The customer is a dealer in multirotor parts. He sells bare frames to hobby builders and small aerial-photo crews, who fit their own motors and electronics and repair their own crashes. He wants a folding quadcopter frame, 500 a year, in the middle of the price range.

- **Flight:** 2.5 kg at take-off, 12 N of thrust per motor. An arm must stand 22 N upward at the motor. Landings reach 3 g.
- **Propellers:** 15 inch (381 mm), at least 30 mm between tips. Later sizes, 550 to 700 mm between opposite motors, should share nearly all parts.
- **Load:** a battery of 160 x 60 x 45 mm with 25 mm straps, plus a small camera, 12 N together. The camera needs 150 mm of free height under the battery's carrier.
- **Frame mass:** 675 g.
- **Transport:** folded, propellers off, it goes into a case of 370 x 370 x 340 mm inside.
- **Set-up:** under a minute, no tools. Open arms hold themselves, with no play to feel at the motor, and let go at 25 N or less with gloved fingers.
- **Fits:** M3 motors on 16 to 25 mm hole circles; M3 flight controllers on 30.5 or 45 mm squares; three 2.3 mm leads per motor, which folding must not snag.
- **Use:** outdoors, on wet grass and dust.
- **Repair:** a broken arm or leg is changed in the field with hex keys and a small spanner, without glue.

We have a general workshop with mills, lathes, a router, a laser, a press brake and printers. Outside firms mould, cast, stamp, extrude, wind springs, anodise and supply composite stock and standard hardware.

## Design

**What the brief turns into**

Tip clearance sets the span. With the motors 295 mm from the centre, neighbours stand 295 x 1.414 = 417 mm apart, which leaves 36 mm between 381 mm propellers. That is a wheelbase of 590 mm.

The load cases are:
- 22 N up at one motor;
- 2.5 kg x 9.81 x 3 = 74 N in a hard landing, so 37 N on each of two legs;
- 3 x 12 = 36 N from battery and camera in the same landing.

**Where the arms go when folded**

With the pivots 110 mm from the centre, each arm reaches 224 mm past its pivot. Arms could swing flat along the body's sides, but the pivots on one side are only 156 mm apart, so two arms overlap and must lie on two levels. The motor boxes are 35 mm high over their plates, so that needs 70 mm where the body is 40 mm deep.

I fold the arms straight down instead. The camera already demands tall landing gear, and the arms use the space beside it. The pivots are 280 mm above the ground, so the folded arms end 56 mm above it. At a 700 mm wheelbase that shrinks to 1 mm, so 700 is the end of the series. Only the arm tube's length changes between sizes, except that 700 needs longer leg tubes too.

**Two plates and four hinge brackets**

The body is two 150 mm square plates, 1.5 mm thick and 37 mm apart, with an aluminium bracket filling the gap at each corner. Before openings, one plate weighs about 51 g in carbon-epoxy and 88 g in aluminium, so carbon wins. The 22 N load acts 216 mm outboard of the bracket's screw group. The plates take it as a couple: 22 x 216 / 38.5 = 123 N in each sheet, in its own plane, where the sheet is strong.

Plates are routed from sheet. Brackets are milled from 6061. A casting would still need its pivot holes, slots and stop faces machined, so at 2,000 a year it saves little.

**The fold axis: thrust on a stop, weight on a lock**

The fold is moved by hand through 90 degrees. Thrust must not pass through the lock, so the arm socket's flange meets two noses on the bracket when the arm is level. Contact is 8 to 10 mm above the pivot. At 22 N the moment is 22 x 185 = 4.1 N m, and the stop carries 4,070 / 9 = 452 N. The two contact patches total about 10 mm², so they see about 45 MPa, well within 6061-T6, which yields at about 275 MPa.

The 5 mm brass pivot pin takes the same force in double shear. At its weaker plane, where the point of the screw hole reaches in, about 15.6 mm² is left: 226 / 15.6 = 14.5 MPa. Bending governs, with 226 x 5.1 / 12 = 96 MPa, but even soft C360 yields only at about 125 MPa. Two flanged plastic bushes carry 452 / 50 = 9 MPa and are rated for 80 MPa.

The lock only holds the arm up against its weight. A plain cross pin is simpler, but 0.1 mm of play at 11 mm from the pivot becomes 1.7 mm at the motor. I use a sprung brass bar that slides through both cheeks onto an 8 degree ramp on the socket. Bar and slots allow 2.1 mm of take-up, which removes 2.1 x tan 8° = 0.3 mm of play. Two faces share the angle, so the wedge holds from a friction of tan 4° = 0.07.

While the arm is folded, the bar rests on a round cam of 11 mm radius. As the arm comes level, the spring drives the bar home by itself, with about 14 N drawn back and 8 N shut. Red knobs at both ends release it.

**Arms that survive repair**

The arm is a 20 x 18 mm roll-wrapped carbon tube, 205 mm long. At the socket's mouth, 147 mm from the motor, 22 N gives 22 x 147 / 270 = 12 MPa, and the tube stands 600 MPa in bending. An aluminium tube of the same size weighs 33 g instead of 19 g.

Bonded ends would be lighter than clamps, but fail the no-glue rule. So the milled 7075 socket is slit and pinched by two M2.5 screws, and two dog-point screws enter the tube's sides. At the motor, four half clamps are squeezed between two carbon plates by four long screws, and a spring pin keys the box to the tube. The holes in the tube set the motor upright, and it cannot roll.

The motor plate has eight radial slots for hole circles of 16 to 25 mm. It stands 6 mm above the tube, enough for screw heads but not for a key, so changing a motor usually means undoing the four box screws.

**Landing gear and battery**

Each 16 mm carbon leg leans out 20 degrees to a 10 mm skid, with the skids 300 mm apart. The landing moment at the leg's root is 37 x 91 = 3.4 N m. On four screws with 19 mm between rows, that pulls with 178 N on a 1.5 mm sheet. The leg socket therefore has a 3 mm foot that reaches out to two hinge brackets and shares four of their screws. Stress in the leg tube is 37 x 81 / 166 = 18 MPa.

The tees between legs and skids are pairs of identical shells in glass-filled nylon. One shape, 2,000 a year and a tool without slides justify moulding.

The battery tray hangs on four 85 mm posts. These leave 69 mm between them for the 60 mm pack.

**Leads and electronics**

Motor leads run inside the tube, through a 7 x 16 mm opening in the socket's flange and between its lugs. Three leads side by side take 6.9 mm of the 7.8 mm there. They pass under the pivot, below the lock, and over the bracket's bridge into the body. The controller sits on a small carbon deck, drilled for both squares.

**Bought parts, assembly and service**

Bushes, spring pins, foam sleeves, end caps, spacers, washers, nuts and screws are bought. The spring is wound to drawing.

Leg sockets, deck and posts go on the bottom plate while both its faces are free. Each hinge is built complete on the bench, pivot first, then lock bar, knobs, guide pin, spring and anchor. The hinges go onto the bottom plate, then come the top plate, tray, legs and arms. Ramps, slots and guide pins get PTFE grease, which must be renewed in service. The lock nuts' threads get it too, since stainless can seize on stainless.

**Check against the brief**

- Tip clearance: met, 36 mm for the 30 mm asked.
- 550 to 700 mm series: sharing of parts met, as only tubes change in length, but at 550 the 15 inch propellers would pass only 8 mm apart, so that size needs smaller ones. At 700 the folded arms clear a hard floor by only 1 mm, so they touch if the skids' foam squashes or sinks into grass. The longer leg tubes for that size have yet to be worked out, within the case's 340 mm.
- 22 N at a motor: stop, pin, bushes and tube hold on the stresses above; the bracket, the slit socket and the clamps are to be tested.
- 3 g landing: leg tube met, 18 MPa of its 600 MPa; the socket's foot, the tees, the skids and the battery tray are to be tested.
- Battery room: met, 69 mm for the pack's 60 mm width and 85 - 4 = 81 mm, under the deck's screw ends, for its 45 mm height. Straps: met. 25 mm webbing can't lie flat in slots 25 mm long with round ends, so the tray's are 29 mm (25 + 3.2 = 28.2). Free height under the tray's screw heads: met, 172 mm where the camera needs 150 mm.
- Mass: missed. Four arms at 71 g, four lock slides at 9 g and 487 g for the rest come to about 805 g, some 130 g over. The metal hinges and leg sockets are the price of the locks and of field repair. No cheap change saves 130 g, so I ask the dealer: will he take 805 g, and fit 130 g less within his 2.5 kg?
- Case: met. Folded, it is 321 x 333 x 302 mm, inside 370 x 370 x 340 mm.
- Set-up time, the lock's hold and play at the motor: to be tested.
- Release at 25 N with gloved fingers: to be tested. I estimate 13 to 20 N greased, but up to about 50 N on plain anodising if the grease is gone. So the ramps and slots are hard anodised with a PTFE filling, to be tested after full thrust on the arm, which lets the bar creep further in: without grease for 25 N at most, and with it for a friction still above 0.07.
- Motor and controller fits: met. The leads fit; that folding does not snag them is to be tested.
- Wet use, and dust in the greased locks: to be tested. Aluminium is anodised, and screws, nuts and washers are stainless, since blackened steel would rust if neglected.
- Field repair: met, with hex keys and a 5 mm spanner. No tube is glued, but the pinch and key screws need fresh threadlocker, and the lock nuts fresh grease.
- Price: not costed. Parts, machining and assembly must be priced at 500 a year to show whether it lands mid-range.

Other weak spots remain, and safe folding is missed. A released arm falls unless a hand lowers it; I estimate about 2 kN on the pivot from such a drop. It can trap a finger at the bracket, so each pivot needs sprung friction washers that hold the arm up until a hand pushes it down; their grip has to be worked out, and the cheeks may have to move apart. Folded arms are steadied only by the bar's friction and can swing when the frame is carried; the same washers must steady them. The lock also needs close work: 0.1 mm on a stop or ramp moves the bar 0.7 mm, so those faces are held within 0.03 to 0.05 mm.

I haven't yet drawn the friction washers into the model that follows. I hold its release for them, the tests of the lock's coating, the other open tests above, the costing and the dealer's answer on mass.

design.py (build123d, millimetres) builds the pieces and their assembly, and ends with product, the parts list, where each made piece names the folder of its shop programs. Its other words: bodies: what moves as one, the first standing still; joins: how the copies of a body hold; joints: a tree, each at 0 in the pose drawn; after: joints that move first; holds_by: the pair that keeps a setting, or hand, or load; stops: copies that meet at the end of a range; springs: their two ends; order: each copy with the way it comes from, and how far; show: about six seconds of the product at work; carries: the load of its use; yearly: how many are made in a year; spec: the ratings, loads, sizes and flows of such a product; tools: tool points with their payload; tolerances: datums, sizes and fits that matter, by piece. Part 1 of 2:

FILE: design.py
"""Umbrella-folding quadcopter frame: two centre plates, four self-locking arms, a battery tray and two skids."""

import math

from build123d import *


# ---- Screws: thread, tapping drill, clearance hole
M3, M3_DRILL, M3_CLEAR = 3, 2.5, 3.2
M25, M25_DRILL, M25_CLEAR = 2.5, 2.05, 2.7
LEAD_IN = 0.3
SEAT_PLAY = 0.1  # of a tube in its open clamp
DOG = {M25: (1.5, 0.8), M3: (2, 1)}  # point of an ISO 4028 set screw, across and long: it keys a tube in its socket
KEY_SCREWS = {M25: 3, M3: 4}  # their lengths, at the arms and at the legs
KEY_PLAY = 0.1  # of a dog point, pin or bolt in a tube's wall

# ---- Centre plates
CARBON_SHEET = "carbon-epoxy sheet, 3K twill 0/90, E 55 GPa, 600 MPa in bending"  # the stock of every plate
CARBON_TUBE = "carbon-epoxy tube, roll-wrapped 0/90 under 3K twill, E 70 GPa, 600 MPa in bending"  # the stock of every tube
CARBON = "phenolic laminate"  # stands in for both stocks in the list of pieces; they weigh 1.55 g/cm3, it weighs 1.4
SHEET = 1.5
PLATE, PLATE_CORNER, PLATE_ROUND = 150, 18.5, 2
BAY = 37
GEAR_HEIGHT = 260
CORNER_HOLE, CORNER_HOLE_AT = 17, 56
STRAP_SLOT, STRAP_SLOT_AT = (25, 3), (41, 24.5)
TIE_SLOT, TIE_SLOT_AT = (5.5, 3.2), (31.5, 31.5)
EDGE_SLOT, EDGE_SLOT_AT = (7, 1.6), (36, 72.5)
ARROW_TAIL, ARROW_NECK, ARROW_TIP, ARROW_SHAFT, ARROW_HEAD, ARROW_ROUND = 52.5, 58, 64, 3.2, 9.5, 0.8  # points the way of flight
PILOT_HOLE = 2.2
CROSS_SLOT, CROSS_SLOT_X, CROSS_SLOT_Y = (15, 2.6), 18.5, (41, 70)
ROW_HOLE_X, ROW_HOLE_Y = (24, 31, 38), 64

# ---- Controller deck
DECK_AT, DECK_EAR, DECK_BLEND = (30, 38), 10, 4
DECK_WINDOW = 32
DECK_ACCESS = 8.5  # slots in the bottom plate pass the controller's M3 studs, nuts and their driver
DECK_PATTERNS = (30.5, 45)  # standard flight controller squares for M3
SPACER_D, SPACER_H = 5, 3

# ---- Battery tray
TRAY, TRAY_ROUND = (80, 110), 1.5  # the rear half mirrors the front
TRAY_SLOT, TRAY_SLOT_AT = (29, 3.2), (16.5, 29.5)  # 25 mm webbing lies flat between the round ends
TRAY_SHORT_SLOT, TRAY_PATTERN = (6, 3), 45
TRAY_HOLE_AT, TRAY_PILOT_AT = (31, 41), (13, 45.5)
POST_D, POST_L, POST_AT = 5, 85, (37, 51.5)
POST_THREAD, POST_DRILLED = 8, 10

# ---- Hinge bracket, about the pivot: X outward along the diagonal, Y along the pivot
PIVOT_RADIUS = 110
CHEEK, CHEEK_GAP = 5, 18
BRACKET_W = CHEEK_GAP + 2 * CHEEK
BRACKET_BACK, BRACKET_FRONT = -44, -17
NOSE, NOSE_TOP, NOSE_UNDER = 6.5, 12, 6  # the front of the nose is the level arm's stop
NOSE_HEEL, NOSE_TIP, NOSE_ROOT = 7, 2, 4.5
NOSE_LAND, NOSE_RELIEF = 8, 0.5  # only the land above this height stops the arm; below it the front falls back, clear of the flange
BRACKET_SCREW_X, BRACKET_SCREW_Y = (-41, -20.5), (CHEEK_GAP + CHEEK) / 2
BRACKET_THREAD, BRACKET_DRILLED = 6.5, 8
BRIDGE, BRIDGE_TOP, BRIDGE_ROUND = 3, -11, 4.5
TOE_W, TOE_H = 16, 4  # the toe of the bridge is the hanging arm's stop, on a lever of 20
WINDOW_ROUND = 2.2
WINDOWS = [(-30.5, -12, 13, 8), (-30, -2, 21, 7), (-30.5, 13.5, 13, 6)]  # x, z, length, height

# ---- Pivot
PIVOT_D, PIVOT_PLAY = 5, 0.04
PIVOT_PROUD = 0.2  # the washer seats on the pin, so that its screw can't draw the cheeks in
PIVOT_L, PIVOT_HEAD_D, PIVOT_HEAD_H = BRACKET_W + PIVOT_PROUD, 7, 1.2
PIVOT_THREAD, PIVOT_DRILLED = 4.3, 5.1  # both end within the cheek, short of the shear plane
BUSH_D, BUSH_L, BUSH_FLANGE_D, BUSH_FLANGE = 6, 5, 10, 0.5  # flanged plain bearing 5 x 6 x 5
BUSH_PRESS = 0.04  # its oversize as sold
END_PLAY = 0.2  # of the bushed lugs between the cheeks
WASHER_D, WASHER_H = 7, 0.5  # ISO 7089 M3

# ---- Lock
BAR_D, BAR_Z, BAR_L = 5, 5.5, BRACKET_W + 0.3
BAR_FLAT = 0.4  # along its top: it clocks the bar, and bears face to face on the tops of the slots
SLIDE_PLAY = 0.1  # of the bar in its slots and the anchor in its grooves
SLOT_ROUND = 1.5  # the top stays straight over the bar's flat through its take-up
STUD_L, STUD_RELIEF_D, STUD_RELIEF = 5.5, 2.3, 1.2
CAM_R = 11
RAMP_ANGLE = 8  # greased, with the slots: it takes up the arm's play, locks itself from a friction of 0.07, and lets go with 13 to 20 N
BAR_OPEN = -math.sqrt((CAM_R + BAR_D / 2) ** 2 - BAR_Z ** 2)
BAR_SHUT = -9.5  # where the bar first meets the ramp
LOCK_PLACE, LOCK_PLACE_APART = 0.03, 0.05  # plus or minus on the faces that set the lock: cut in the pivot's set-up, or in another
BAR_RELEASE = 0.6  # spare slot behind the open bar
BAR_TAKE_UP = 2.5  # slot ahead of it, in which it wedges out 0.3 of clearances and tolerances
KNOB_D, KNOB_L, KNOB_WAIST, KNOB_FOOT, KNOB_RIM, KNOB_COVE = 9, 9.5, 7.2, 2.5, 1.5, 0.8
KNOB_CUP_D, KNOB_CUP = 5.5, 3.5
ANCHOR_X = -32
ANCHOR_W, ANCHOR_ROUND, ANCHOR_THREAD = 5, 0.5, 7  # square bar
GROOVE, GROOVE_SAW = 1, 12  # in each cheek, open to the rear: they clock the anchor, and end in the cutter's arc
GROOVE_END = ANCHOR_X + ANCHOR_W / 2 - ANCHOR_ROUND
ANCHOR_L = CHEEK_GAP + 2 * GROOVE - SLIDE_PLAY
SEAT_W, SEAT_DEPTH = 6, 0.7  # the bar's flat for the guide pin's collar
GUIDE_D, GUIDE_L, GUIDE_HOLE = 3, 27, 3.2  # longer than the free spring, which goes on slack
COLLAR_AF, COLLAR_T, GUIDE_STUD, GUIDE_RELIEF_D, GUIDE_RELIEF = 4.5, 1.5, 4, 1.9, 1.2  # hexagon, and M2.5 stud
SPRING_D, SPRING_WIRE, SPRING_COILS, SPRING_FREE = 4.6, 0.6, 13, 23.5  # 8 N shut, 14 N drawn back
SPRING_FROM = ANCHOR_X + ANCHOR_W / 2
SPRING_L = BAR_OPEN - BAR_D / 2 + SEAT_DEPTH - COLLAR_T - SPRING_FROM

# ---- Arm socket, about the pivot: X along the arm
ARM_RISE = 3  # tube axis above the pivot
ARM_D = 20
ARM_WALL = 1
FLANGE_D, FLANGE_T = 26, 2
FLANGE_BLEND = 6.5
SOCKET_D, SOCKET_END = 23, 38
SOCKET_SEAT = 9  # the shoulder that the tube stops on
LUG_GAP, LUG_W, LUG_HUB, LUG_BLEND = 7.8, CHEEK_GAP - 2 * BUSH_FLANGE - END_PLAY, 5, 3.5
LUG_BOTTOM = ARM_RISE - FLANGE_D / 2
EAR_W, EAR_REACH, EAR_START, SLIT = 8, 17.5, 20, 1
EAR_SLOPE = (ARM_RISE - EAR_REACH - LUG_BOTTOM) / (EAR_START - NOSE - FLANGE_T)
PINCH_X, PINCH_REACH = (24, 34), 14.3
ARM_KEY_X = 29  # a set screw in each side
EAR_BLEND, SPOT_FACE = 4.5, 5
SLIT_SAW, SLIT_OVERCUT = 32, 0.5  # the slit ends in the saw's arc
WIRE_WAY, WIRE_WAY_Z = (16, 7), 2  # down to the tube's bore: the motor leads run straight under the pivot, clear of the lock

# ---- Motor box, about the motor axis
WHEELBASE = 590  # the series runs from 550 to 700 by the length of its tubes
MOTOR_X = WHEELBASE / 2 - PIVOT_RADIUS
CLAMP_AT, CLAMP_W, CLAMP_H, CLAMP_T, CLAMP_GAP, CLAMP_SCREW_Y = 26, 31, 16, 4.5, 0.25, 13
KEY_PIN_D, KEY_PIN_L, KEY_PIN_WALL, KEY_PIN_PRESS = 2, 8, 0.4, 0.04  # ISO 8752 spring pin in the lower inner clamp: it sets the box on its tube
ARM_L = MOTOR_X + CLAMP_AT + 3 - SOCKET_SEAT
MOTOR_PLATE_W, MOTOR_DISC, MOTOR_BLEND, BOX_ROUND = 32, 41, 8, 2
BOX_END, BOX_BULGE, MOTOR_PLATE_TIP = 32.5, 3.5, 39
MOTOR_HOLE, MOTOR_SLOTS, MOTOR_SLOT_W, MOTOR_SPACING = 9, 8, 3.1, (16, 25)  # M3 motor bases of 16, 19 and 25 mm
TIP_SLOT_AT, TIP_SLOT_W, TIP_SLOT_SWEEP = 33, 4.5, 22
UNDER_SLOT, UNDER_SLOT_Y, UNDER_HOLES = (29, 3), 11.5, [(-14, 10.5), (0, 6), (14, 10.5)]

# ---- Landing gear
TRACK, SPLAY = 300, 20
LEG_D, SKID_D, SKID_L = 16, 10, 330
LEG_WALL, SKID_WALL = 1, 1
FOAM_D, FOAM_L, FOAM_AT, FOAM_BEADS, FOAM_GROOVE = 18, 95, 42, 6, 0.8
CAP_D, CAP_L, CAP_ROUND = 12.5, 14, 1.2
FOAM_BORE, CAP_BORE, CAP_END = 9.5, 9.8, 1.5  # both are stretched onto the skid
SKID_Z = FOAM_D / 2
LEG_SPAN = (GEAR_HEIGHT - SKID_Z) / math.cos(math.radians(SPLAY))
LEG_X = TRACK / 2 - LEG_SPAN * math.sin(math.radians(SPLAY))
LEG_SCREW_X, LEG_SCREW_Y = (51, 70), 9  # a key reaches these screws through the small holes of the top plate
FOOT_T, FOOT_RIM = 3, 3.5  # the socket's foot spans to two hinge brackets and shares their screws, so that the sheet bears no landing
PAD_D, PAD_W, PAD_SHOULDER, MOUNT_UNDER = 20, 24, 6, 9
MOUNT_D, MOUNT_END, MOUNT_SEAT, MOUNT_WAY = 19, 31, 8.1, 14
MOUNT_EAR_W, MOUNT_EAR_REACH, MOUNT_SLIT, MOUNT_SLIT_L = 10, 15.5, 3, 15
MOUNT_PINCH_X, MOUNT_PINCH_Z, MOUNT_KEY_Z = -12.5, (-21, -27.5), -14
TEE_SOCKET, TEE_H = 20.5, 22
TEE_L, TEE_BARREL, TEE_SEAT, TEE_NECK = 36, 14.5, 7, 6.5
TEE_EAR_W, TEE_EAR_H, TEE_EAR_ROUND, TEE_SLIT = 6, 16.5, 4, 1
TEE_BOLTS = [(14, 10.5), (0, 8)]  # through the leg and through the skid: height, and half the width over the bosses
TEE_BOSS, TEE_DRAFT, TEE_BLEND, TEE_EAR_BLEND = 6.5, 1, 1, 0.8
LEG_L = round(LEG_SPAN - MOUNT_SEAT - TEE_SEAT)

CORNERS = {"front left": (225, 73), "front right": (315, 65.5), "rear right": (45, 90), "rear left": (135, 68.5)}
FOLD_RANGE = 90
HEAD_SIDES = (-1, 1, -1, 1)  # the pivots' heads face the skids

FROM_BASE = (Align.CENTER, Align.CENTER, Align.MIN)
FROM_TOP = (Align.CENTER, Align.CENTER, Align.MAX)
SIDES = (-1, 1)


def four(x, y):
    """A point and its mirror images about both axes."""
    return [(i * x, j * y) for i in SIDES for j in SIDES]


def near(shapes, *points):
    """Of a sketch's vertices, the nearest to each point."""
    return [shapes.sort_by_distance((*p, 0))[0] for p in points]


BRACKET_SCREWS = [(x, s * BRACKET_SCREW_Y) for x in BRACKET_SCREW_X for s in SIDES]
FOOT_SCREWS = [tuple((Rot(0, 0, 45 * s) * Pos(PIVOT_RADIUS + x, -s * BRACKET_SCREW_Y)).position)[:2] for s in SIDES for x in BRACKET_SCREW_X]
LEG_SCREWS = [p for x in LEG_SCREW_X for p in four(x, LEG_SCREW_Y)]
BOX_SCREWS = four(CLAMP_AT, CLAMP_SCREW_Y)


# ---------------------------------------------------------------- Carbon plates
def centre_plate_sketch():
    """Outline and openings that the top and bottom plates share."""
    with BuildSketch() as plate:
        Rectangle(PLATE, PLATE)
        chamfer(plate.vertices(), PLATE_CORNER)
        fillet(plate.vertices(), PLATE_ROUND)
        with Locations(four(CORNER_HOLE_AT, CORNER_HOLE_AT)):
            Circle(CORNER_HOLE / 2, mode=Mode.SUBTRACT)
        with PolarLocations(PIVOT_RADIUS, 4, start_angle=45), Locations(BRACKET_SCREWS):
            Circle(M3_CLEAR / 2, mode=Mode.SUBTRACT)
        with Locations(four(*STRAP_SLOT_AT)):
            SlotOverall(*STRAP_SLOT, rotation=90, mode=Mode.SUBTRACT)
        with Locations(four(*EDGE_SLOT_AT)):
            SlotOverall(*EDGE_SLOT, mode=Mode.SUBTRACT)
        with Locations(four(*EDGE_SLOT_AT[::-1])):
            SlotOverall(*EDGE_SLOT, rotation=90, mode=Mode.SUBTRACT)
    return plate.sketch


def make_top_plate():
    outline = centre_plate_sketch()
    with BuildSketch() as arrow:
        with Locations((0, ARROW_TAIL)):
            Rectangle(ARROW_SHAFT, ARROW_NECK - ARROW_TAIL, align=(Align.CENTER, Align.MIN))
        Polygon((-ARROW_HEAD / 2, ARROW_NECK), (ARROW_HEAD / 2, ARROW_NECK), (0, ARROW_TIP), align=None)
        fillet(arrow.vertices(), ARROW_ROUND)
    with BuildPart() as plate:
        with BuildSketch():
            add(outline)
            add(arrow.sketch, mode=Mode.SUBTRACT)
            with Locations(four(*TIE_SLOT_AT)):
                SlotOverall(*TIE_SLOT, mode=Mode.SUBTRACT)
            with Locations(LEG_SCREWS):
                Circle(PILOT_HOLE / 2, mode=Mode.SUBTRACT)
        extrude(amount=SHEET)
    return plate.part


def make_bottom_plate():
    outline = centre_plate_sketch()
    with BuildPart() as plate:
        with BuildSketch():
            add(outline)
            with Locations([p for y in CROSS_SLOT_Y for p in four(CROSS_SLOT_X, y)]):
                SlotOverall(*CROSS_SLOT, mode=Mode.SUBTRACT)
            with Locations([p for x in ROW_HOLE_X for p in four(x, ROW_HOLE_Y)]):
                Circle(PILOT_HOLE / 2, mode=Mode.SUBTRACT)
            with Locations(LEG_SCREWS + four(*DECK_AT)):
                Circle(M25_CLEAR / 2, mode=Mode.SUBTRACT)
            with Locations(four(*POST_AT)):
                Circle(M3_CLEAR / 2, mode=Mode.SUBTRACT)
            small, large = (pitch / math.sqrt(2) for pitch in DECK_PATTERNS)
            with PolarLocations((small + large) / 2, 4, start_angle=45):
                SlotCenterToCenter(large - small, DECK_ACCESS, mode=Mode.SUBTRACT)
        extrude(amount=SHEET)
    return plate.part


def make_deck_plate():
    x, y = DECK_AT
    with BuildPart() as deck:
        with BuildSketch() as outline:
            Rectangle(2 * x, 2 * y)
            with Locations(four(x, y)):
                Circle(DECK_EAR / 2)
            fillet(near(outline.vertices(), *four(x - DECK_EAR / 2, y), *four(x, y - DECK_EAR / 2)), DECK_BLEND)
            Circle(DECK_WINDOW / 2, mode=Mode.SUBTRACT)
            with Locations(four(x, y)):
                Circle(M25_CLEAR / 2, mode=Mode.SUBTRACT)
            for pitch in DECK_PATTERNS:
                with GridLocations(pitch, pitch, 2, 2):
                    Circle(M3_CLEAR / 2, mode=Mode.SUBTRACT)
        extrude(amount=SHEET)
    return deck.part


def make_battery_tray():
    with BuildPart() as tray:
        with BuildSketch():
            RectangleRounded(*TRAY, TRAY_ROUND)
            with Locations(four(*TRAY_SLOT_AT)):
                SlotOverall(*TRAY_SLOT, rotation=90, mode=Mode.SUBTRACT)
            with PolarLocations(TRAY_PATTERN / math.sqrt(2), 4, start_angle=45):
                SlotOverall(*TRAY_SHORT_SLOT, mode=Mode.SUBTRACT)
            with Locations(four(*TRAY_HOLE_AT) + four(*POST_AT)):
                Circle(M3_CLEAR / 2, mode=Mode.SUBTRACT)
            with Locations(four(*TRAY_PILOT_AT)):
                Circle(PILOT_HOLE / 2, mode=Mode.SUBTRACT)
        extrude(amount=SHEET)
    return tray.part


def box_plate_sketch(width, tip):
    """A motor box plate: straight sides and bowed ends, with the four clamp holes."""
    y = width / 2
    with BuildSketch() as plate:
        with BuildLine():
            inner = ThreePointArc((BOX_BULGE - BOX_END, y), (-BOX_END, 0), (BOX_BULGE - BOX_END, -y))
            outer = ThreePointArc((tip - BOX_BULGE, -y), (tip, 0), (tip - BOX_BULGE, y))
            Line(inner @ 1, outer @ 0)
            Line(outer @ 1, inner @ 0)
        make_face()
        fillet(plate.vertices(), BOX_ROUND)
        with Locations(BOX_SCREWS):
            Circle(M25_CLEAR / 2, mode=Mode.SUBTRACT)
    return plate.sketch


def make_motor_plate():
    outline = box_plate_sketch(MOTOR_PLATE_W, MOTOR_PLATE_TIP)
    small, large = MOTOR_SPACING
    waist = math.sqrt(MOTOR_DISC ** 2 - MOTOR_PLATE_W ** 2) / 2
    with BuildPart() as plate:
        with BuildSketch() as face:
            add(outline)
            Circle(MOTOR_DISC / 2)
            fillet(near(face.vertices(), *four(waist, MOTOR_PLATE_W / 2)), MOTOR_BLEND)
            Circle(MOTOR_HOLE / 2, mode=Mode.SUBTRACT)
            with PolarLocations((small + large) / 4, MOTOR_SLOTS):
                SlotCenterToCenter((large - small) / 2, MOTOR_SLOT_W, mode=Mode.SUBTRACT)
            with BuildLine(mode=Mode.PRIVATE) as bow:
                CenterArc((0, 0), TIP_SLOT_AT, -TIP_SLOT_SWEEP / 2, TIP_SLOT_SWEEP)
            SlotArc(bow.edge(), TIP_SLOT_W, mode=Mode.SUBTRACT)
        extrude(amount=SHEET)
    return plate.part


def make_under_plate():
    outline = box_plate_sketch(MOTOR_PLATE_W, BOX_END)
    with BuildPart() as plate:
        with BuildSketch():
            add(outline)
            with GridLocations(0, 2 * UNDER_SLOT_Y, 1, 2):
                SlotOverall(*UNDER_SLOT, mode=Mode.SUBTRACT)
            for x, d in UNDER_HOLES:
                with Locations((x, 0)):
                    Circle(d / 2, mode=Mode.SUBTRACT)
        extrude(amount=SHEET)
    return plate.part


# ---------------------------------------------------------------- Tubes
ARM_HOLES = [(DOG[M25][0] + KEY_PLAY, ARM_KEY_X - SOCKET_SEAT, (90, 270)), (KEY_PIN_D + KEY_PLAY, MOTOR_X - CLAMP_AT - SOCKET_SEAT, (0,))]
LEG_HOLES = [(DOG[M3][0] + KEY_PLAY, LEG_L + MOUNT_SEAT + MOUNT_KEY_Z, (90, 270)), (M25 + KEY_PLAY, TEE_BOLTS[0][0] - TEE_SEAT, (0, 180))]
SKID_HOLES = [(M25 + KEY_PLAY, SKID_L / 2, (0, 180))]


def tube(d, wall, length, holes=()):
    """Along Z; each hole is its diameter, its height, and the headings of the walls that it passes."""
    with BuildPart() as piece:
        with BuildSketch():
            Circle(d / 2)
            Circle(d / 2 - wall, mode=Mode.SUBTRACT)
        extrude(amount=length)
        for size, z, headings in holes:
            with Locations([Rot(0, 0, heading) * Pos(d / 2, 0, z) * Rot(0, 90, 0) for heading in headings]):
                Hole(size / 2, d / 2)
    return piece.part


def make_arm_tube():
    return tube(ARM_D, ARM_WALL, ARM_L, ARM_HOLES)


def make_leg_tube():
    return tube(LEG_D, LEG_WALL, LEG_L, LEG_HOLES)


def make_skid_tube():
    return tube(SKID_D, SKID_WALL, SKID_L, SKID_HOLES)


# ---------------------------------------------------------------- Hinge
def tapped_hole(d, drill, thread, drilled):
    """What a blind tapped hole takes away below z = 0: lead-in, thread, tapping drill and its point."""
    point = drill / 2 / math.tan(math.radians(59))
    with BuildPart() as hole:
        with BuildSketch(Plane.XZ):
            Polygon((0, 0), (0, -drilled - point), (drill / 2, -drilled), (drill / 2, -thread), (d / 2, -thread),
                    (d / 2, -0.1), (d / 2 + 0.1, 0), align=None)
        revolve(axis=Axis.Z)
    return hole.part


def toe_points():
    """The toe's face, from the bracket's underside upward: the slope of the hanging socket lies on it."""
    return [(LUG_BOTTOM + EAR_SLOPE * (drop - NOSE - FLANGE_T), -drop) for drop in (BAY / 2, BAY / 2 - TOE_H)]


def side_sketch(front):
    """The bracket's outline along the pivot; front is its edge below the nose."""
    top, root, heel = BAY / 2, (front[-1][0], -NOSE_UNDER), (NOSE - NOSE_RELIEF, -NOSE_UNDER)
    with BuildSketch() as side:
        Polygon((BRACKET_BACK, -top), *front, root, heel, (NOSE, NOSE_LAND), (NOSE, NOSE_TOP),
                (BRACKET_FRONT, NOSE_TOP), (BRACKET_FRONT, top), (BRACKET_BACK, top), align=None)
        fillet(near(side.vertices(), root, (BRACKET_FRONT, NOSE_TOP)), NOSE_ROOT)
        fillet(near(side.vertices(), heel), NOSE_HEEL)
        chamfer(near(side.vertices(), (NOSE, NOSE_TOP)), NOSE_TIP)
    return side.sketch


def cheek_sketch():
    """A cheek, with its windows and the lock's slot."""
    outline = side_sketch([(BRACKET_FRONT, -BAY / 2)])
    back, front = BAR_OPEN - BAR_RELEASE - BAR_D / 2, BAR_SHUT + BAR_TAKE_UP + BAR_D / 2
    with BuildSketch() as slot:
        with Locations((back, BAR_Z - (BAR_D + SLIDE_PLAY) / 2)):
            Rectangle(front - back, BAR_D - BAR_FLAT + SLIDE_PLAY, align=Align.MIN)
        fillet(slot.vertices(), SLOT_ROUND)
    with BuildSketch() as cheek:
        add(outline)
        for x, z, length, height in WINDOWS:
            with Locations((x, z)):
                RectangleRounded(length, height, WINDOW_ROUND, mode=Mode.SUBTRACT)
        add(slot.sketch, mode=Mode.SUBTRACT)
    return cheek.sketch


def groove_sketch():
    """The anchor's two grooves and the room between them, seen from above."""
    with BuildSketch() as groove:
        with Locations((GROOVE_END + GROOVE_SAW / 2, 0)):
            Rectangle(GROOVE_END - BRACKET_BACK + GROOVE_SAW, CHEEK_GAP + 2 * GROOVE, align=(Align.MAX, Align.CENTER))
        fillet(groove.vertices().group_by(Axis.X)[-1], GROOVE_SAW / 2)
    return groove.sketch


def channel_sketch():
    """The room between the cheeks behind the bridge, seen from above."""
    front = BRACKET_FRONT - BRIDGE
    with BuildSketch() as channel:
        with Locations((front, 0)):
            Rectangle(front - BRACKET_BACK + CHEEK_GAP, CHEEK_GAP, align=(Align.MAX, Align.CENTER))
        fillet(channel.vertices().group_by(Axis.X)[-1], BRIDGE_ROUND)
    return channel.sketch


def make_hinge_bracket():
    cheek, core, channel, groove = cheek_sketch(), side_sketch(toe_points()), channel_sketch(), groove_sketch()
    thread = tapped_hole(M3, M3_DRILL, BRACKET_THREAD, BRACKET_DRILLED)
    with BuildPart() as bracket:
        with BuildSketch(Plane.XZ):
            add(cheek)
        extrude(amount=BRACKET_W / 2, both=True)
        with BuildSketch(Plane.XZ):
            add(core)
        extrude(amount=TOE_W / 2, both=True)
        with Locations((0, 0, BRIDGE_TOP)):
            Box(-2 * BRACKET_BACK, CHEEK_GAP, BAY, align=FROM_BASE, mode=Mode.SUBTRACT)
        extrude(channel, amount=BAY, both=True, mode=Mode.SUBTRACT)
        with BuildSketch(Plane.XY.offset(BAR_Z)):
            add(groove)
        extrude(amount=(ANCHOR_W + SLIDE_PLAY) / 2, both=True, mode=Mode.SUBTRACT)
        for side in SIDES:
            with Locations(Location((0, side * BRACKET_W / 2, 0), (-90 * side, 0, 0))):
                CounterSinkHole(PIVOT_D / 2, PIVOT_D / 2 + LEAD_IN, CHEEK, counter_sink_angle=90)
            with Locations(Location((ANCHOR_X, side * BRACKET_W / 2, BAR_Z), (-90 * side, 0, 0))):
                Hole(M3_CLEAR / 2, CHEEK)
            with Locations([Location((x, y, side * BAY / 2), (90 - 90 * side, 0, 0)) for x, y in BRACKET_SCREWS]):
                add(thread, mode=Mode.SUBTRACT)
    return bracket.part


def lug_sketch():
    """A lug seen along the pivot: hub, locking ramp and the cam on which the bar rests while the arm is folded."""
    slope = math.radians(RAMP_ANGLE)
    ramp = Location((BAR_SHUT, BAR_Z), RAMP_ANGLE) * Pos(0, -BAR_D / 2)
    root = NOSE + FLANGE_T / 2
    with BuildSketch() as lug:
        Circle(CAM_R)
        with Locations(ramp):
            Rectangle(4 * CAM_R, 2 * CAM_R, align=(Align.CENTER, Align.MIN), mode=Mode.SUBTRACT)
        Circle(LUG_HUB)
        heel = math.sqrt(CAM_R ** 2 - LUG_BOTTOM ** 2)
        Polygon((-heel, LUG_BOTTOM), (root, LUG_BOTTOM), (root, LUG_HUB), (0, LUG_HUB), align=None)
        with Locations((root, LUG_BOTTOM)):
            Rectangle(2 * CAM_R, LUG_HUB - LUG_BOTTOM, align=(Align.MAX, Align.MIN), mode=Mode.INTERSECT)
        fillet(near(lug.vertices(), (-LUG_HUB * math.cos(slope), ramp.position.Y)), LUG_BLEND)
    return lug.sketch


def flange_sketch():
    """The flange seen along the tube, squared off below to carry the lugs."""
    with BuildSketch() as flange:
        Circle(FLANGE_D / 2)
        Rectangle(LUG_W, FLANGE_D / 2, align=(Align.CENTER, Align.MAX))
        root = math.sqrt(FLANGE_D ** 2 - LUG_W ** 2) / 2
        fillet(near(flange.vertices(), (-LUG_W / 2, -root), (LUG_W / 2, -root)), FLANGE_BLEND)
    return flange.sketch


def barrel_sketch(d, width, reach):
    """A slit clamp seen along its tube: the barrel, and the ears below it."""
    with BuildSketch() as barrel:
        Circle(d / 2)
        Rectangle(width, reach, align=(Align.CENTER, Align.MAX))
        root = math.sqrt(d ** 2 - width ** 2) / 2
        fillet(near(barrel.vertices(), (-width / 2, -root), (width / 2, -root)), EAR_BLEND)
    return barrel.sketch


def make_arm_socket():
    lug, flange, barrel = lug_sketch(), flange_sketch(), barrel_sketch(SOCKET_D, EAR_W, EAR_REACH)
    across = Plane((0, 0, ARM_RISE), x_dir=(0, 1, 0), z_dir=(1, 0, 0))
    back, ear = NOSE + FLANGE_T, ARM_RISE - EAR_REACH
    saw_z = ARM_RISE - ARM_D / 2 + SLIT_OVERCUT - SLIT_SAW / 2
    with BuildPart() as socket:
        with BuildSketch(across.offset(back)):
            add(barrel)
        extrude(amount=SOCKET_END - back)
        with BuildSketch(Plane.XZ):
            Polygon((back, LUG_BOTTOM), (back, ear), (EAR_START, ear), align=None)
        extrude(amount=EAR_W, both=True, mode=Mode.SUBTRACT)
        with BuildSketch(across.offset(NOSE)):
            add(flange)
        extrude(amount=FLANGE_T)
        for y in (LUG_GAP / 2, -LUG_W / 2):
            with BuildSketch(Plane.XZ.offset(y)):
                add(lug)
            extrude(amount=(LUG_W - LUG_GAP) / 2)
        with Locations(across.offset(SOCKET_END)):
            bore = (ARM_D + SEAT_PLAY) / 2
            CounterSinkHole(bore, bore + LEAD_IN, SOCKET_END - SOCKET_SEAT, counter_sink_angle=90)
        with BuildSketch(across.offset(NOSE)), Locations((0, WIRE_WAY_Z - ARM_RISE)):
            SlotOverall(*WIRE_WAY, rotation=90)
        extrude(amount=SOCKET_SEAT - NOSE, mode=Mode.SUBTRACT)
        chamfer(socket.edges(Select.LAST).filter_by(Plane.YZ).filter_by(lambda e: abs(e.center().Y) < LUG_GAP / 2), LEAD_IN)
        with BuildSketch(Plane.XZ):
            SlotCenterPoint((SOCKET_END, saw_z), (EAR_START, saw_z), SLIT_SAW)
        extrude(amount=SLIT / 2, both=True, mode=Mode.SUBTRACT)
        for side, hole in zip(SIDES, (M25_CLEAR, M25)):
            with Locations(Location((0, side * LUG_W / 2, 0), (-90 * side, 0, 0))):
                CounterSinkHole(BUSH_D / 2, BUSH_D / 2 + LEAD_IN, LUG_W / 2, counter_sink_angle=90)
            with Locations([Location((x, side * EAR_W / 2, ARM_RISE - PINCH_REACH), (-90 * side, 0, 0)) for x in PINCH_X]):
                Hole(hole / 2, EAR_W / 2)
            with Locations(Location((ARM_KEY_X, side * SOCKET_D / 2, ARM_RISE), (-90 * side, 0, 0))):
                Hole(M25 / 2, SOCKET_D / 2)
        with BuildSketch(Plane.XZ.offset(EAR_W / 2)), Locations([(x, ARM_RISE - PINCH_REACH) for x in PINCH_X]):
            Circle(SPOT_FACE / 2)
        extrude(amount=EAR_BLEND, mode=Mode.SUBTRACT)
    return socket.part


def make_pivot_pin():
    thread = tapped_hole(M3, M3_DRILL, PIVOT_THREAD, PIVOT_DRILLED)
    with BuildPart() as pin:
        Cylinder((PIVOT_D - PIVOT_PLAY) / 2, PIVOT_L, align=FROM_BASE)
        Cylinder(PIVOT_HEAD_D / 2, PIVOT_HEAD_H, align=FROM_TOP)
        rims = pin.edges().filter_by(GeomType.CIRCLE).sort_by(Axis.Z)
        chamfer([rims[0], rims[-1]], LEAD_IN)
        with Locations((0, 0, PIVOT_L)):
            add(thread, mode=Mode.SUBTRACT)
    return pin.part


def make_lock_bar():
    end = BAR_L / 2
    with BuildPart() as bar:
        with BuildSketch(Plane.XZ) as half:
            Polygon((0, 0), (BAR_D / 2, 0), (BAR_D / 2, end), (STUD_RELIEF_D / 2, end), (STUD_RELIEF_D / 2, end + STUD_RELIEF),
                    (M3 / 2, end + STUD_RELIEF), (M3 / 2, end + STUD_L), (0, end + STUD_L), align=None)
            chamfer(near(half.vertices(), (BAR_D / 2, end), (M3 / 2, end + STUD_L)), LEAD_IN)
        revolve(axis=Axis.Z)
        mirror(about=Plane.XY)
        with Locations((SEAT_DEPTH - BAR_D / 2, 0, 0)):
            Box(BAR_D, BAR_D, SEAT_W, align=(Align.MAX, Align.CENTER, Align.CENTER), mode=Mode.SUBTRACT)
        with Locations((0, BAR_FLAT - BAR_D / 2, 0)):
            Box(BAR_D, BAR_D, BAR_L, align=(Align.CENTER, Align.MAX, Align.CENTER), mode=Mode.SUBTRACT)
        with Locations(Plane.YZ):
            Hole(M25 / 2)
    return bar.part


def make_guide_pin():
    """The collar's face on z = 0, the stud below it."""
    r, back = GUIDE_D / 2, COLLAR_T + GUIDE_L
    with BuildPart() as pin:
        with BuildSketch():
            RegularPolygon(COLLAR_AF / 2, 6, major_radius=False)
        extrude(amount=COLLAR_T)
        with BuildSketch(Plane.XZ) as half:
            Polygon((0, -GUIDE_STUD), (M25 / 2, -GUIDE_STUD), (M25 / 2, -GUIDE_RELIEF), (GUIDE_RELIEF_D / 2, -GUIDE_RELIEF),
                    (GUIDE_RELIEF_D / 2, 0), (r, 0), (r, back), (0, back), align=None)
            chamfer(near(half.vertices(), (M25 / 2, -GUIDE_STUD), (r, back)), LEAD_IN)
        revolve(axis=Axis.Z)
    return pin.part


def make_knob():
    r, waist, rim = KNOB_D / 2, KNOB_WAIST / 2, KNOB_L - KNOB_RIM
    with BuildPart() as knob:
        with BuildSketch(Plane.XZ) as half:
            Polygon((M3 / 2, 0), (r, 0), (r, KNOB_FOOT), (waist, KNOB_FOOT), (waist, rim), (r, rim), (r, KNOB_L),
                    (KNOB_CUP_D / 2, KNOB_L), (KNOB_CUP_D / 2, KNOB_L - KNOB_CUP), (M3 / 2, KNOB_L - KNOB_CUP), align=None)
            fillet(near(half.vertices(), (waist, KNOB_FOOT), (waist, rim)), KNOB_COVE)
            chamfer(near(half.vertices(), (r, 0), (r, KNOB_L), (KNOB_CUP_D / 2, KNOB_L)), LEAD_IN)
        revolve(axis=Axis.Z)
    return knob.part


def make_spring_anchor():
    with BuildPart() as anchor:
        with BuildSketch():
            RectangleRounded(ANCHOR_W, ANCHOR_W, ANCHOR_ROUND)
        extrude(amount=ANCHOR_L / 2, both=True)
        Hole(M3_DRILL / 2)
        with Locations(Pos(0, 0, ANCHOR_L / 2), Location((0, 0, -ANCHOR_L / 2), (180, 0, 0))):
            CounterSinkHole(M3 / 2, M3 / 2 + 0.1, ANCHOR_THREAD, counter_sink_angle=90)
        with Locations(Plane.YZ):
            Hole(GUIDE_HOLE / 2)
    return anchor.part


def make_lock_spring():
    return tube(SPRING_D, SPRING_WIRE, SPRING_L)


# ---------------------------------------------------------------- Motor box, tray and landing gear
def clamp_sketch():
    with BuildSketch() as clamp:
        with Locations((0, CLAMP_GAP)):
            Rectangle(CLAMP_W, CLAMP_H - CLAMP_GAP, align=(Align.CENTER, Align.MIN))
        Circle(ARM_D / 2, mode=Mode.SUBTRACT)
        chamfer(near(clamp.vertices(), (-ARM_D / 2, CLAMP_GAP), (ARM_D / 2, CLAMP_GAP)), LEAD_IN)
    return clamp.sketch


def make_tube_clamp():
    outline = clamp_sketch()
    with BuildPart() as clamp:
        extrude(outline, amount=CLAMP_T / 2, both=True)
        with Locations(Plane.XZ), GridLocations(2 * CLAMP_SCREW_Y, 0, 2, 1):
            Hole(M25_CLEAR / 2)
        with Locations(Plane.XZ):
            Hole(KEY_PIN_D / 2)
    return clamp.part


def make_tray_post():
    thread = tapped_hole(M3, M3_DRILL, POST_THREAD, POST_DRILLED)
    with BuildPart() as post:
        Cylinder(POST_D / 2, POST_L, align=FROM_BASE)
        chamfer(post.edges().filter_by(GeomType.CIRCLE), 0.2)
        with Locations(Pos(0, 0, POST_L), Rot(180, 0, 0)):
            add(thread, mode=Mode.SUBTRACT)
    return post.part


def foot_sketch():
    """The leg socket's foot seen from above, about the leg's axis: it reaches round four screws of the hinge brackets."""
    (ax, ay), (bx, by) = FOOT_SCREWS[2:]
    half = [(LEG_SCREW_X[0] - LEG_X, LEG_SCREW_Y), (ax - LEG_X, ay), (bx - LEG_X, by)]
    with BuildSketch() as foot:
        Polygon(*[(x, -y) for x, y in half], *half[::-1], align=None)
        offset(amount=FOOT_RIM)
    return foot.sketch


def pad_sketch(front):
    """The pad under the foot from which the barrel leans out, as far as x = front."""
    r, y = PAD_D / 2, PAD_W / 2
    turn = math.atan2(y, PAD_SHOULDER) + math.acos(r / math.hypot(PAD_SHOULDER, y))
    half = [(r * math.cos(turn), r * math.sin(turn)), (PAD_SHOULDER, y), (front, y)]
    with BuildSketch() as pad:
        Circle(r)
        Polygon(*[(x, -y) for x, y in half], *half[::-1], align=None)
    return pad.sketch


def make_leg_socket():
    """The foot's top lies on z = 0, against the bottom plate, and the leg's axis passes through the origin."""
    foot, barrel = foot_sketch(), barrel_sketch(MOUNT_D, MOUNT_EAR_W, MOUNT_EAR_REACH)
    pad, room = pad_sketch(foot.bounding_box().max.X), pad_sketch(MOUNT_END)
    leg = Plane.XY.rotated((0, -SPLAY, 0))
    with BuildPart() as socket:
        extrude(pad, amount=-MOUNT_END)
        split(bisect_by=leg.offset(-MOUNT_UNDER), keep=Keep.TOP)
        with BuildSketch(leg.offset(-MOUNT_END)):
            add(barrel, rotation=-90)
        extrude(amount=MOUNT_END - MOUNT_UNDER)
        extrude(room, amount=-2 * MOUNT_END, mode=Mode.INTERSECT)
        extrude(foot, amount=-FOOT_T)
        with Locations([(x - LEG_X, y) for x, y in FOOT_SCREWS]):
            Hole(M3_CLEAR / 2, FOOT_T)
        with Locations([(x - LEG_X, s * LEG_SCREW_Y) for x in LEG_SCREW_X for s in SIDES]):
            Hole(M25 / 2, MOUNT_UNDER)
        with Locations(leg):
            Hole(MOUNT_WAY / 2)
            with Locations(Location((0, 0, -MOUNT_END), (180, 0, 0))):
                bore = (LEG_D + SEAT_PLAY) / 2
                CounterSinkHole(bore, bore + LEAD_IN, MOUNT_END - MOUNT_SEAT, counter_sink_angle=90)
            with Locations((0, 0, -MOUNT_END)):
                Box(MOUNT_EAR_REACH, MOUNT_SLIT, MOUNT_SLIT_L, align=(Align.MAX, Align.CENTER, Align.MIN), mode=Mode.SUBTRACT)
            for side, hole in zip(SIDES, (M25_CLEAR, M25)):
                with Locations([Location((MOUNT_PINCH_X, side * MOUNT_EAR_W / 2, z), (-90 * side, 0, 0)) for z in MOUNT_PINCH_Z]):
                    Hole(hole / 2, MOUNT_EAR_W / 2)
                with Locations(Location((0, side * MOUNT_D / 2, MOUNT_KEY_Z), (-90 * side, 0, 0))):
                    Hole(M3 / 2, MOUNT_D / 2)
    return socket.part


def tee_body():
    """The outside of one shell of the tee: Y is the skid's axis, Z the leg's, and it leaves its mould along X."""
    face, lean = Plane.YZ.offset(TEE_SLIT / 2), math.tan(math.radians(TEE_DRAFT))
    with BuildPart() as body:
        Cylinder(TEE_BARREL / 2, TEE_L, rotation=(90, 0, 180))
        with BuildSketch(Plane.XZ):
            Polygon((0, 0), (2 - TEE_BARREL / 2, 0), (-TEE_SOCKET / 2, TEE_NECK), (-TEE_SOCKET / 2, TEE_H), (0, TEE_H), align=None)
        revolve(axis=Axis.Z)
        fillet(body.edges().filter_by(GeomType.BSPLINE), TEE_BLEND)
        with BuildSketch(face) as ears:
            Rectangle(TEE_L + 1, TEE_EAR_H, align=(Align.CENTER, Align.MIN))
            fillet(ears.vertices().group_by(Axis.Y)[-1], TEE_EAR_ROUND)
        extrude(amount=(TEE_EAR_W - TEE_SLIT) / 2, taper=TEE_DRAFT)
        roots = body.faces().filter_by(Plane.YZ).group_by(Axis.X)[-1].edges()
        fillet([e for e in roots if e.center().Z < TEE_EAR_H - 1 and abs(e.center().Y) < TEE_L / 2 - 1], TEE_EAR_BLEND)
        for z, x in TEE_BOLTS:
            with Locations(Plane((x, 0, z), z_dir=(1, 0, 0))):
                Cone(TEE_BOSS / 2 + x * lean, TEE_BOSS / 2, x, align=FROM_TOP)
        with BuildSketch(face):
            Rectangle(TEE_L, 2 * TEE_H)
        extrude(amount=TEE_SOCKET, taper=TEE_DRAFT, mode=Mode.INTERSECT)
    return body.part


def make_skid_tee():
    """One of the tee's two like shells. They never meet: each tube has a bolt of its own, which closes its seat and keys it."""
    body, r = tee_body(), LEG_D / 2
    with BuildPart() as tee:
        add(body)
        with BuildSketch(Plane.XZ):
            Polygon((0, 0), (TEE_BARREL / 2 - 4.5, 0), (r, TEE_SEAT), (r, TEE_H - 2 * LEAD_IN), (r + 2 * LEAD_IN, TEE_H), (0, TEE_H), align=None)
        revolve(axis=Axis.Z, mode=Mode.SUBTRACT)
        Cylinder(SKID_D / 2, TEE_L, rotation=(90, 0, 0), mode=Mode.SUBTRACT)
        with Locations(Plane.YZ), Locations([(0, z) for z, _ in TEE_BOLTS]):
            Hole((M25 + KEY_PLAY) / 2)
    return tee.part


# ---------------------------------------------------------------- Bought parts
def make_cap_screw(length):
    """ISO 4762 M2.5."""
    with BuildPart() as screw:
        Cylinder(4.5 / 2, 2.5, align=FROM_BASE)
        Cylinder(M25 / 2, length, align=FROM_TOP)
        rims = screw.edges().filter_by(GeomType.CIRCLE).sort_by(Axis.Z)
        chamfer([rims[0], rims[-1]], 0.25)
        with BuildSketch(Plane.XY.offset(2.5)):
            RegularPolygon(1, 6, major_radius=False)
        extrude(amount=-1.4, mode=Mode.SUBTRACT)
    return screw.part


def make_button_screw(d, length):
    """ISO 7380 M2.5 or M3."""
    head, height, key = {M25: (4.7, 1.4, 1.5), M3: (5.7, 1.65, 2)}[d]
    with BuildPart() as screw:
        with BuildSketch(Plane.XZ):
            with BuildLine():
                Polyline((0.21 * head, height), (0, height), (0, -length), (d / 2 - LEAD_IN, -length), (d / 2, LEAD_IN - length),
                         (d / 2, 0), (head / 2, 0), (head / 2, 0.15 * height))
                RadiusArc((head / 2, 0.15 * height), (0.21 * head, height), -0.6 * head)
            make_face()
        revolve(axis=Axis.Z)
        with BuildSketch(Plane.XY.offset(height)):
            RegularPolygon(key / 2, 6, major_radius=False)
        extrude(amount=-0.65 * height, mode=Mode.SUBTRACT)
    return screw.part


def make_lock_nut():
    """ISO 10511 M2.5."""
    with BuildPart() as nut:
        with BuildSketch():
            RegularPolygon(5 / 2, 6, major_radius=False)
        extrude(amount=2)
        Cylinder(4.7 / 2, 2.75, align=FROM_BASE)
        fillet(nut.edges().sort_by(Axis.Z)[-1], 0.4)
        Hole(M25 / 2)
    return nut.part


def make_key_screw(d, length):
    """ISO 4028 M2.5 or M3, with a short dog point; the shoulder behind the point lies on z = 0."""
    dog_d, dog_l = DOG[d]
    with BuildPart() as screw:
        Cylinder(d / 2, length - dog_l, align=FROM_BASE)
        chamfer(screw.edges().filter_by(GeomType.CIRCLE), 0.2)
        Cylinder(dog_d / 2, dog_l, align=FROM_TOP)
        with BuildSketch(Plane.XY.offset(length - dog_l)):
            RegularPolygon(d / 4, 6, major_radius=False)
        extrude(amount=-1.2, mode=Mode.SUBTRACT)
    return screw.part


def make_key_pin():
    """ISO 8752 spring pin, as fitted."""
    with BuildPart() as pin:
        Cylinder((KEY_PIN_D + KEY_PIN_PRESS) / 2, KEY_PIN_L, align=FROM_BASE)
        chamfer(pin.edges().filter_by(GeomType.CIRCLE), 0.2)
        Hole(KEY_PIN_D / 2 - KEY_PIN_WALL)
    return pin.part


def make_pivot_bush():
    with BuildPart() as bush:
        Cylinder(BUSH_FLANGE_D / 2, BUSH_FLANGE, align=FROM_BASE)
        Cylinder((BUSH_D + BUSH_PRESS) / 2, BUSH_L - BUSH_FLANGE, align=FROM_TOP)
        chamfer(bush.edges().sort_by(Axis.Z)[0], LEAD_IN)
        Hole(PIVOT_D / 2)
    return bush.part


def make_pivot_washer():
    return tube(WASHER_D, (WASHER_D - M3_CLEAR) / 2, WASHER_H)


def make_deck_spacer():
    return tube(SPACER_D, (SPACER_D - M25_CLEAR) / 2, SPACER_H)


def make_foam_sleeve():
    r, bead = FOAM_D / 2, FOAM_L / FOAM_BEADS
    with BuildPart() as sleeve:
        with BuildSketch(Plane.XZ) as half:
            with Locations((FOAM_BORE / 2, 0)):
                Rectangle(r - FOAM_BORE / 2, FOAM_L, align=Align.MIN)
            fillet(half.vertices().group_by(Axis.X)[-1], 2 * FOAM_GROOVE)
            with Locations([(r + FOAM_GROOVE, k * bead) for k in range(1, FOAM_BEADS)]):
                Circle(2 * FOAM_GROOVE, mode=Mode.SUBTRACT)
        revolve(axis=Axis.Z)
    return sleeve.part


def make_end_cap():
    with BuildPart() as cap:
        with Locations((0, 0, CAP_END)):
            Cylinder(CAP_D / 2, CAP_L, align=FROM_TOP)
        fillet(cap.edges().sort_by(Axis.Z)[-1], CAP_ROUND)
        with Locations(Location((0, 0, CAP_END - CAP_L), (180, 0, 0))):
            CounterSinkHole(CAP_BORE / 2, CAP_BORE / 2 + LEAD_IN, CAP_L - CAP_END, counter_sink_angle=90)
    return cap.part


# ---------------------------------------------------------------- Places
FLOOR_Z = GEAR_HEIGHT + SHEET
DECK_Z = FLOOR_Z + SPACER_H
TRAY_Z = GEAR_HEIGHT - POST_L
HINGES = [Rot(0, 0, heading) * Pos(PIVOT_RADIUS, 0, FLOOR_Z + BAY / 2) for heading, _ in CORNERS.values()]
ARMS = [hinge * Rot(0, fold, 0) for hinge, (_, fold) in zip(HINGES, CORNERS.values())]
BOXES = [arm * Pos(MOTOR_X, 0, ARM_RISE) for arm in ARMS]
BARS = [hinge * Pos(BAR_OPEN, 0, BAR_Z) for hinge in HINGES]
ANCHORS = [hinge * Pos(ANCHOR_X, 0, BAR_Z) for hinge in HINGES]
FEET = [Rot(0, 0, turn) * Pos(LEG_X, 0, GEAR_HEIGHT) for turn in (0, 180)]
LEGS = [foot * Rot(0, -SPLAY, 0) for foot in FEET]
TEES = [leg * Pos(0, 0, -MOUNT_SEAT - LEG_L - TEE_SEAT) for leg in LEGS]
OPEN_SIDES = (1, -1, 1, -1)  # each bracket's cheek that faces front or rear; the other stands over a leg socket's foot
ALONG_X, DOWN = Rot(0, 90, 0), Rot(180, 0, 0)


def sideways(side, y):
    """At side * y on the Y axis, with Z pointing on outward."""
    return Pos(0, side * y, 0) * Rot(-90 * side, 0, 0)

if __name__ == "__main__":
    bracket, socket, pivot, bush = make_hinge_bracket(), make_arm_socket(), make_pivot_pin(), make_pivot_bush()
    bar, knob, anchor, spring, guide = make_lock_bar(), make_knob(), make_spring_anchor(), make_lock_spring(), make_guide_pin()
    arm_tube, clamp, motor_plate, under_plate = make_arm_tube(), make_tube_clamp(), make_motor_plate(), make_under_plate()
    leg_socket, leg_tube, tee, skid = make_leg_socket(), make_leg_tube(), make_skid_tee(), make_skid_tube()
    sleeve, cap, post, spacer = make_foam_sleeve(), make_end_cap(), make_tray_post(), make_deck_spacer()
    m3x4, m3x6, m3x8, m3x10 = (make_button_screw(M3, length) for length in (4, 6, 8, 10))
    m25x5, m25x10 = (make_button_screw(M25, length) for length in (5, 10))
    pinch_screw, skid_screw, tee_screw, box_screw = (make_cap_screw(length) for length in (10, 20, 25, 40))
    arm_key, leg_key = (make_key_screw(d, length) for d, length in KEY_SCREWS.items())
    nut, washer, key_pin = make_lock_nut(), make_pivot_washer(), make_key_pin()
    assembly = Compound(children=[
        Pos(0, 0, GEAR_HEIGHT) * make_bottom_plate(),  # Bottom plate-1
        Pos(0, 0, FLOOR_Z + BAY) * make_top_plate(),  # Top plate-1
        Pos(0, 0, DECK_Z) * make_deck_plate(),  # Deck plate-1
        *[Pos(x, y, FLOOR_Z) * spacer for x, y in four(*DECK_AT)],  # Deck spacer
        *[Pos(x, y, DECK_Z + SHEET) * m25x10 for x, y in four(*DECK_AT)],  # Deck screw
        *[Pos(x, y, GEAR_HEIGHT) * DOWN * nut for x, y in four(*DECK_AT)],  # Deck nut
        Pos(0, 0, TRAY_Z - SHEET) * make_battery_tray(),  # Battery tray-1
        *[Pos(x, y, TRAY_Z) * post for x, y in four(*POST_AT)],  # Tray post
        *[Pos(x, y, FLOOR_Z) * m3x8 for x, y in four(*POST_AT)],  # Post screw
        *[Pos(x, y, TRAY_Z - SHEET) * DOWN * m3x8 for x, y in four(*POST_AT)],  # Post screw
        *[h * bracket for h in HINGES],  # Hinge bracket
        *[h * Pos(x, y, BAY / 2 + SHEET) * m3x6 for h in HINGES for x, y in BRACKET_SCREWS],  # Plate screw
        *[h * Pos(x, s * BRACKET_SCREW_Y, -BAY / 2 - SHEET) * DOWN * m3x6 for h, s in zip(HINGES, OPEN_SIDES) for x in BRACKET_SCREW_X],  # Plate screw
        *[h * Pos(x, -s * BRACKET_SCREW_Y, -BAY / 2 - SHEET - FOOT_T) * DOWN * m3x10 for h, s in zip(HINGES, OPEN_SIDES) for x in BRACKET_SCREW_X],  # Foot screw
        *[h * sideways(s, BRACKET_W / 2) * DOWN * pivot for h, s in zip(HINGES, HEAD_SIDES)],  # Pivot pin
        *[h * sideways(-s, BRACKET_W / 2 + PIVOT_PROUD) * washer for h, s in zip(HINGES, HEAD_SIDES)],  # Pivot washer
        *[h * sideways(-s, BRACKET_W / 2 + PIVOT_PROUD + WASHER_H) * m3x4 for h, s in zip(HINGES, HEAD_SIDES)],  # Pivot screw
        *[a * sideways(1, 0) * anchor for a in ANCHORS],  # Spring anchor
        *[a * sideways(s, BRACKET_W / 2) * m3x10 for a in ANCHORS for s in SIDES],  # Anchor screw
        *[h * Pos(SPRING_FROM, 0, BAR_Z) * ALONG_X * spring for h in HINGES],  # Lock spring
        *[b * sideways(1, 0) * bar for b in BARS],  # Lock bar
        *[b * sideways(s, BAR_L / 2) * knob for b in BARS for s in SIDES],  # Knob
        *[b * Pos(SEAT_DEPTH - BAR_D / 2, 0, 0) * ALONG_X * DOWN * guide for b in BARS],  # Guide pin
        *[a * socket for a in ARMS],  # Arm socket
        *[a * sideways(s, LUG_W / 2) * bush for a in ARMS for s in SIDES],  # Pivot bush
        *[a * Pos(x, 0, ARM_RISE - PINCH_REACH) * sideways(-1, EAR_W / 2) * pinch_screw for a in ARMS for x in PINCH_X],  # Arm pinch screw
        *[a * Pos(ARM_KEY_X, 0, ARM_RISE) * sideways(s, ARM_D / 2) * arm_key for a in ARMS for s in SIDES],  # Arm key screw
        *[a * Pos(SOCKET_SEAT, 0, ARM_RISE) * ALONG_X * arm_tube for a in ARMS],  # Arm tube
        *[b * Pos(s * CLAMP_AT, 0, 0) * Rot(turn, 0, 0) * ALONG_X * clamp for b in BOXES for turn in (-90, 90) for s in SIDES],  # Tube clamp
        *[b * Pos(-CLAMP_AT, 0, -CLAMP_H) * key_pin for b in BOXES],  # Key pin
        *[b * Pos(0, 0, CLAMP_H) * motor_plate for b in BOXES],  # Motor plate
        *[b * DOWN * Pos(0, 0, CLAMP_H) * under_plate for b in BOXES],  # Under plate
        *[b * Pos(x, y, CLAMP_H + SHEET) * box_screw for b in BOXES for x, y in BOX_SCREWS],  # Box screw
        *[b * Pos(x, y, -CLAMP_H - SHEET) * DOWN * nut for b in BOXES for x, y in BOX_SCREWS],  # Box nut
        *[foot * leg_socket for foot in FEET],  # Leg socket
        *[Pos(x, y, FLOOR_Z) * m25x5 for x, y in LEG_SCREWS],  # Leg screw
        *[leg * Pos(MOUNT_PINCH_X, 0, z) * sideways(-1, MOUNT_EAR_W / 2) * pinch_screw for leg in LEGS for z in MOUNT_PINCH_Z],  # Leg pinch screw
        *[leg * Pos(0, 0, MOUNT_KEY_Z) * sideways(s, LEG_D / 2) * leg_key for leg in LEGS for s in SIDES],  # Leg key screw
        *[t * Pos(0, 0, TEE_SEAT) * leg_tube for t in TEES],  # Leg tube
        *[t * Rot(0, 0, turn) * tee for t in TEES for turn in (180, 0)],  # Skid tee
        *[t * Pos(x, 0, z) * ALONG_X * tee_screw for t in TEES for z, x in TEE_BOLTS[:1]],  # Tee screw
        *[t * Pos(x, 0, z) * ALONG_X * skid_screw for t in TEES for z, x in TEE_BOLTS[1:]],  # Skid screw
        *[t * Pos(-x, 0, z) * ALONG_X * DOWN * nut for t in TEES for z, x in TEE_BOLTS],  # Tee nut
        *[t * sideways(1, -SKID_L / 2) * skid for t in TEES],  # Skid tube
        *[t * sideways(s, FOAM_AT) * sleeve for t in TEES for s in SIDES],  # Foam sleeve
        *[t * sideways(s, SKID_L / 2) * cap for t in TEES for s in SIDES],  # End cap
    ])


# ---------------------------------------------------------------- Product
def copies(piece, k=0, each=1):
    """The names of a piece's copies in the k-th group of so many each."""
    return [f"{piece}-{k * each + n + 1}" for n in range(each)]


def point(place, x=0, y=0, z=0):
    return [round(v, 3) for v in (place * Pos(x, y, z)).position]


def way(place, x=0, y=0, z=0):
    return [round(v, 6) for v in (place * Pos(x, y, z)).position - place.position]


def put(names, direction=None, travel=None):
    return {"put": names, "from": direction, "travel": travel} if direction else {"put": names}


def hinge_steps(k):
    hinge, arm, head = HINGES[k], ARMS[k], HEAD_SIDES[k]
    return [
        put(copies("Hinge bracket", k)),
        {"group": f"socket {k + 1}", "steps": [
            put(copies("Arm socket", k)),
            *[put([name], way(arm, y=s), 8) for name, s in zip(copies("Pivot bush", k, 2), SIDES)]]},
        put([f"@socket {k + 1}"], way(arm, x=1), 30),
        put(copies("Pivot pin", k), way(hinge, y=head), 32),
        put(copies("Pivot washer", k), way(hinge, y=-head), 5),
        put(copies("Pivot screw", k), way(hinge, y=-head), 10),
        put(copies("Lock bar", k), way(hinge, y=1), 40),
        *[put([name], way(hinge, y=s), 10) for name, s in zip(copies("Knob", k, 2), SIDES)],
        put(copies("Guide pin", k), way(hinge, x=-1), 38),
        put(copies("Lock spring", k), way(hinge, x=-1), 32),
        put(copies("Spring anchor", k), way(hinge, x=-1), 18),
        *[put([name], way(hinge, y=s), 14) for name, s in zip(copies("Anchor screw", k, 2), SIDES)]]


def arm_steps(k):
    up, down, clamps = way(BOXES[k], z=1), way(BOXES[k], z=-1), copies("Tube clamp", k, 4)
    return [
        put(clamps[:1]),
        put(copies("Key pin", k), down, 12),
        put(copies("Under plate", k), down, 10),
        put(clamps[1:2], up, 20),
        put(copies("Arm tube", k), up, 25),
        put(clamps[2:], up, 20),
        put(copies("Motor plate", k), up, 10),
        put(copies("Box screw", k, 4), up, 45),
        put(copies("Box nut", k, 4), down, 8)]


def skid_steps(k):
    tee, (inner, outer) = TEES[k], copies("Skid tee", k, 2)
    return [
        put(copies("Skid tube", k)),
        *[put([name], way(tee, y=s), 130) for name, s in zip(copies("Foam sleeve", k, 2), SIDES)],
        *[put([name], way(tee, y=s), 18) for name, s in zip(copies("End cap", k, 2), SIDES)],
        put([inner], way(tee, x=-1), 15),
        put(copies("Leg tube", k), way(tee, x=1), 25),
        put([outer], way(tee, x=1), 15),
        put(copies("Tee screw", k) + copies("Skid screw", k), way(tee, x=1), 30),
        put(copies("Tee nut", k, 2), way(tee, x=-1), 8)]


UP, BELOW = [0, 0, 1], [0, 0, -1]
FOLDS = {name: fold for name, (_, fold) in CORNERS.items()}
LOCK_TRAVEL = round(BAR_SHUT - BAR_OPEN, 2)
STOP_Z, LUG_Y = (NOSE_LAND + NOSE_TOP - NOSE_TIP) / 2, (LUG_GAP + LUG_W) / 4
RAMP = Pos(BAR_SHUT, 0, BAR_Z) * Rot(0, -RAMP_ANGLE, 0) * Pos(0, 0, -BAR_D / 2)
WEAVE = "#2e2f33 plastic"  # bare twill carbon
STEEL = "stainless steel"  # A2-70 for screws
STUDS = [{"male": True, "d": M3, "pitch": 0.5, "from": [0, 0, s * (BAR_L / 2 + STUD_RELIEF)], "to": [0, 0, s * (BAR_L / 2 + STUD_L)]} for s in SIDES]
KEYS = {d: {"bought": f"ISO4028 M{d}x{length} dog-point set screw", "material": "stainless steel 304", "finish": STEEL,
            "threads": [{"male": True, "d": d, "pitch": {M25: 0.45, M3: 0.5}[d], "from": [0, 0, length - DOG[d][1]], "to": [0, 0, 0]}]} for d, length in KEY_SCREWS.items()}

# The frame is sold bare: it has no motors, boards, supply or cables.
product = {
    "name": "Umbrella-folding carbon quadcopter frame",
    "yearly": 500,
    "pieces": {
        "Top plate": {"folder": "top_plate", "material": CARBON, "finish": WEAVE},
        "Bottom plate": {"folder": "bottom_plate", "material": CARBON, "finish": WEAVE},
        "Deck plate": {"folder": "deck_plate", "material": CARBON, "finish": WEAVE},
        "Battery tray": {"folder": "battery_tray", "material": CARBON, "finish": WEAVE},
        "Motor plate": {"folder": "motor_plate", "material": CARBON, "finish": WEAVE},
        "Under plate": {"folder": "under_plate", "material": CARBON, "finish": WEAVE},
        "Arm tube": {"folder": "arm_tube", "material": CARBON, "finish": WEAVE},
        "Leg tube": {"folder": "leg_tube", "material": CARBON, "finish": WEAVE},
        "Skid tube": {"folder": "skid_tube", "material": CARBON, "finish": WEAVE},
        "Hinge bracket": {"folder": "hinge_bracket", "material": "aluminium 6061-T6", "finish": "black anodised"},
        "Arm socket": {"folder": "arm_socket", "material": "aluminium 7075-T6", "finish": "black anodised"},
        "Tube clamp": {"folder": "tube_clamp", "material": "aluminium 6061-T6", "finish": "black anodised"},
        "Leg socket": {"folder": "leg_socket", "material": "aluminium 6061-T6", "finish": "black anodised"},
        "Tray post": {"folder": "tray_post", "material": "aluminium 6061-T6", "finish": "black anodised"},
        "Knob": {"folder": "knob", "material": "aluminium 6061-T6", "finish": "#c01822 anodised",
                 "threads": [{"male": False, "d": M3, "pitch": 0.5, "from": [0, 0, 0], "to": [0, 0, KNOB_L - KNOB_CUP]}]},
        "Lock bar": {"folder": "lock_bar", "material": "brass C360", "finish": "brass",
                     "threads": [*STUDS, {"male": False, "d": M25, "pitch": 0.45, "from": [SEAT_DEPTH - BAR_D / 2, 0, 0], "to": [BAR_D / 2, 0, 0]}]},
        "Pivot pin": {"folder": "pivot_pin", "material": "brass C360", "finish": "brass"},
        "Spring anchor": {"folder": "spring_anchor", "material": "brass C360", "finish": "brass"},
        "Guide pin": {"folder": "guide_pin", "material": "stainless steel 303", "finish": "stainless steel",
                      "threads": [{"male": True, "d": M25, "pitch": 0.45, "from": [0, 0, -GUIDE_RELIEF], "to": [0, 0, -GUIDE_STUD]}]},
        "Lock spring": {"folder": "lock_spring", "material": "stainless steel 304", "finish": "stainless steel"},
        "Skid tee": {"folder": "skid_tee", "material": "PA6-GF30", "finish": "black plastic"},
        "Foam sleeve": {"bought": "ringed foam sleeve 18 x 95 for 10 mm skids", "material": "foam", "finish": "black foam"},
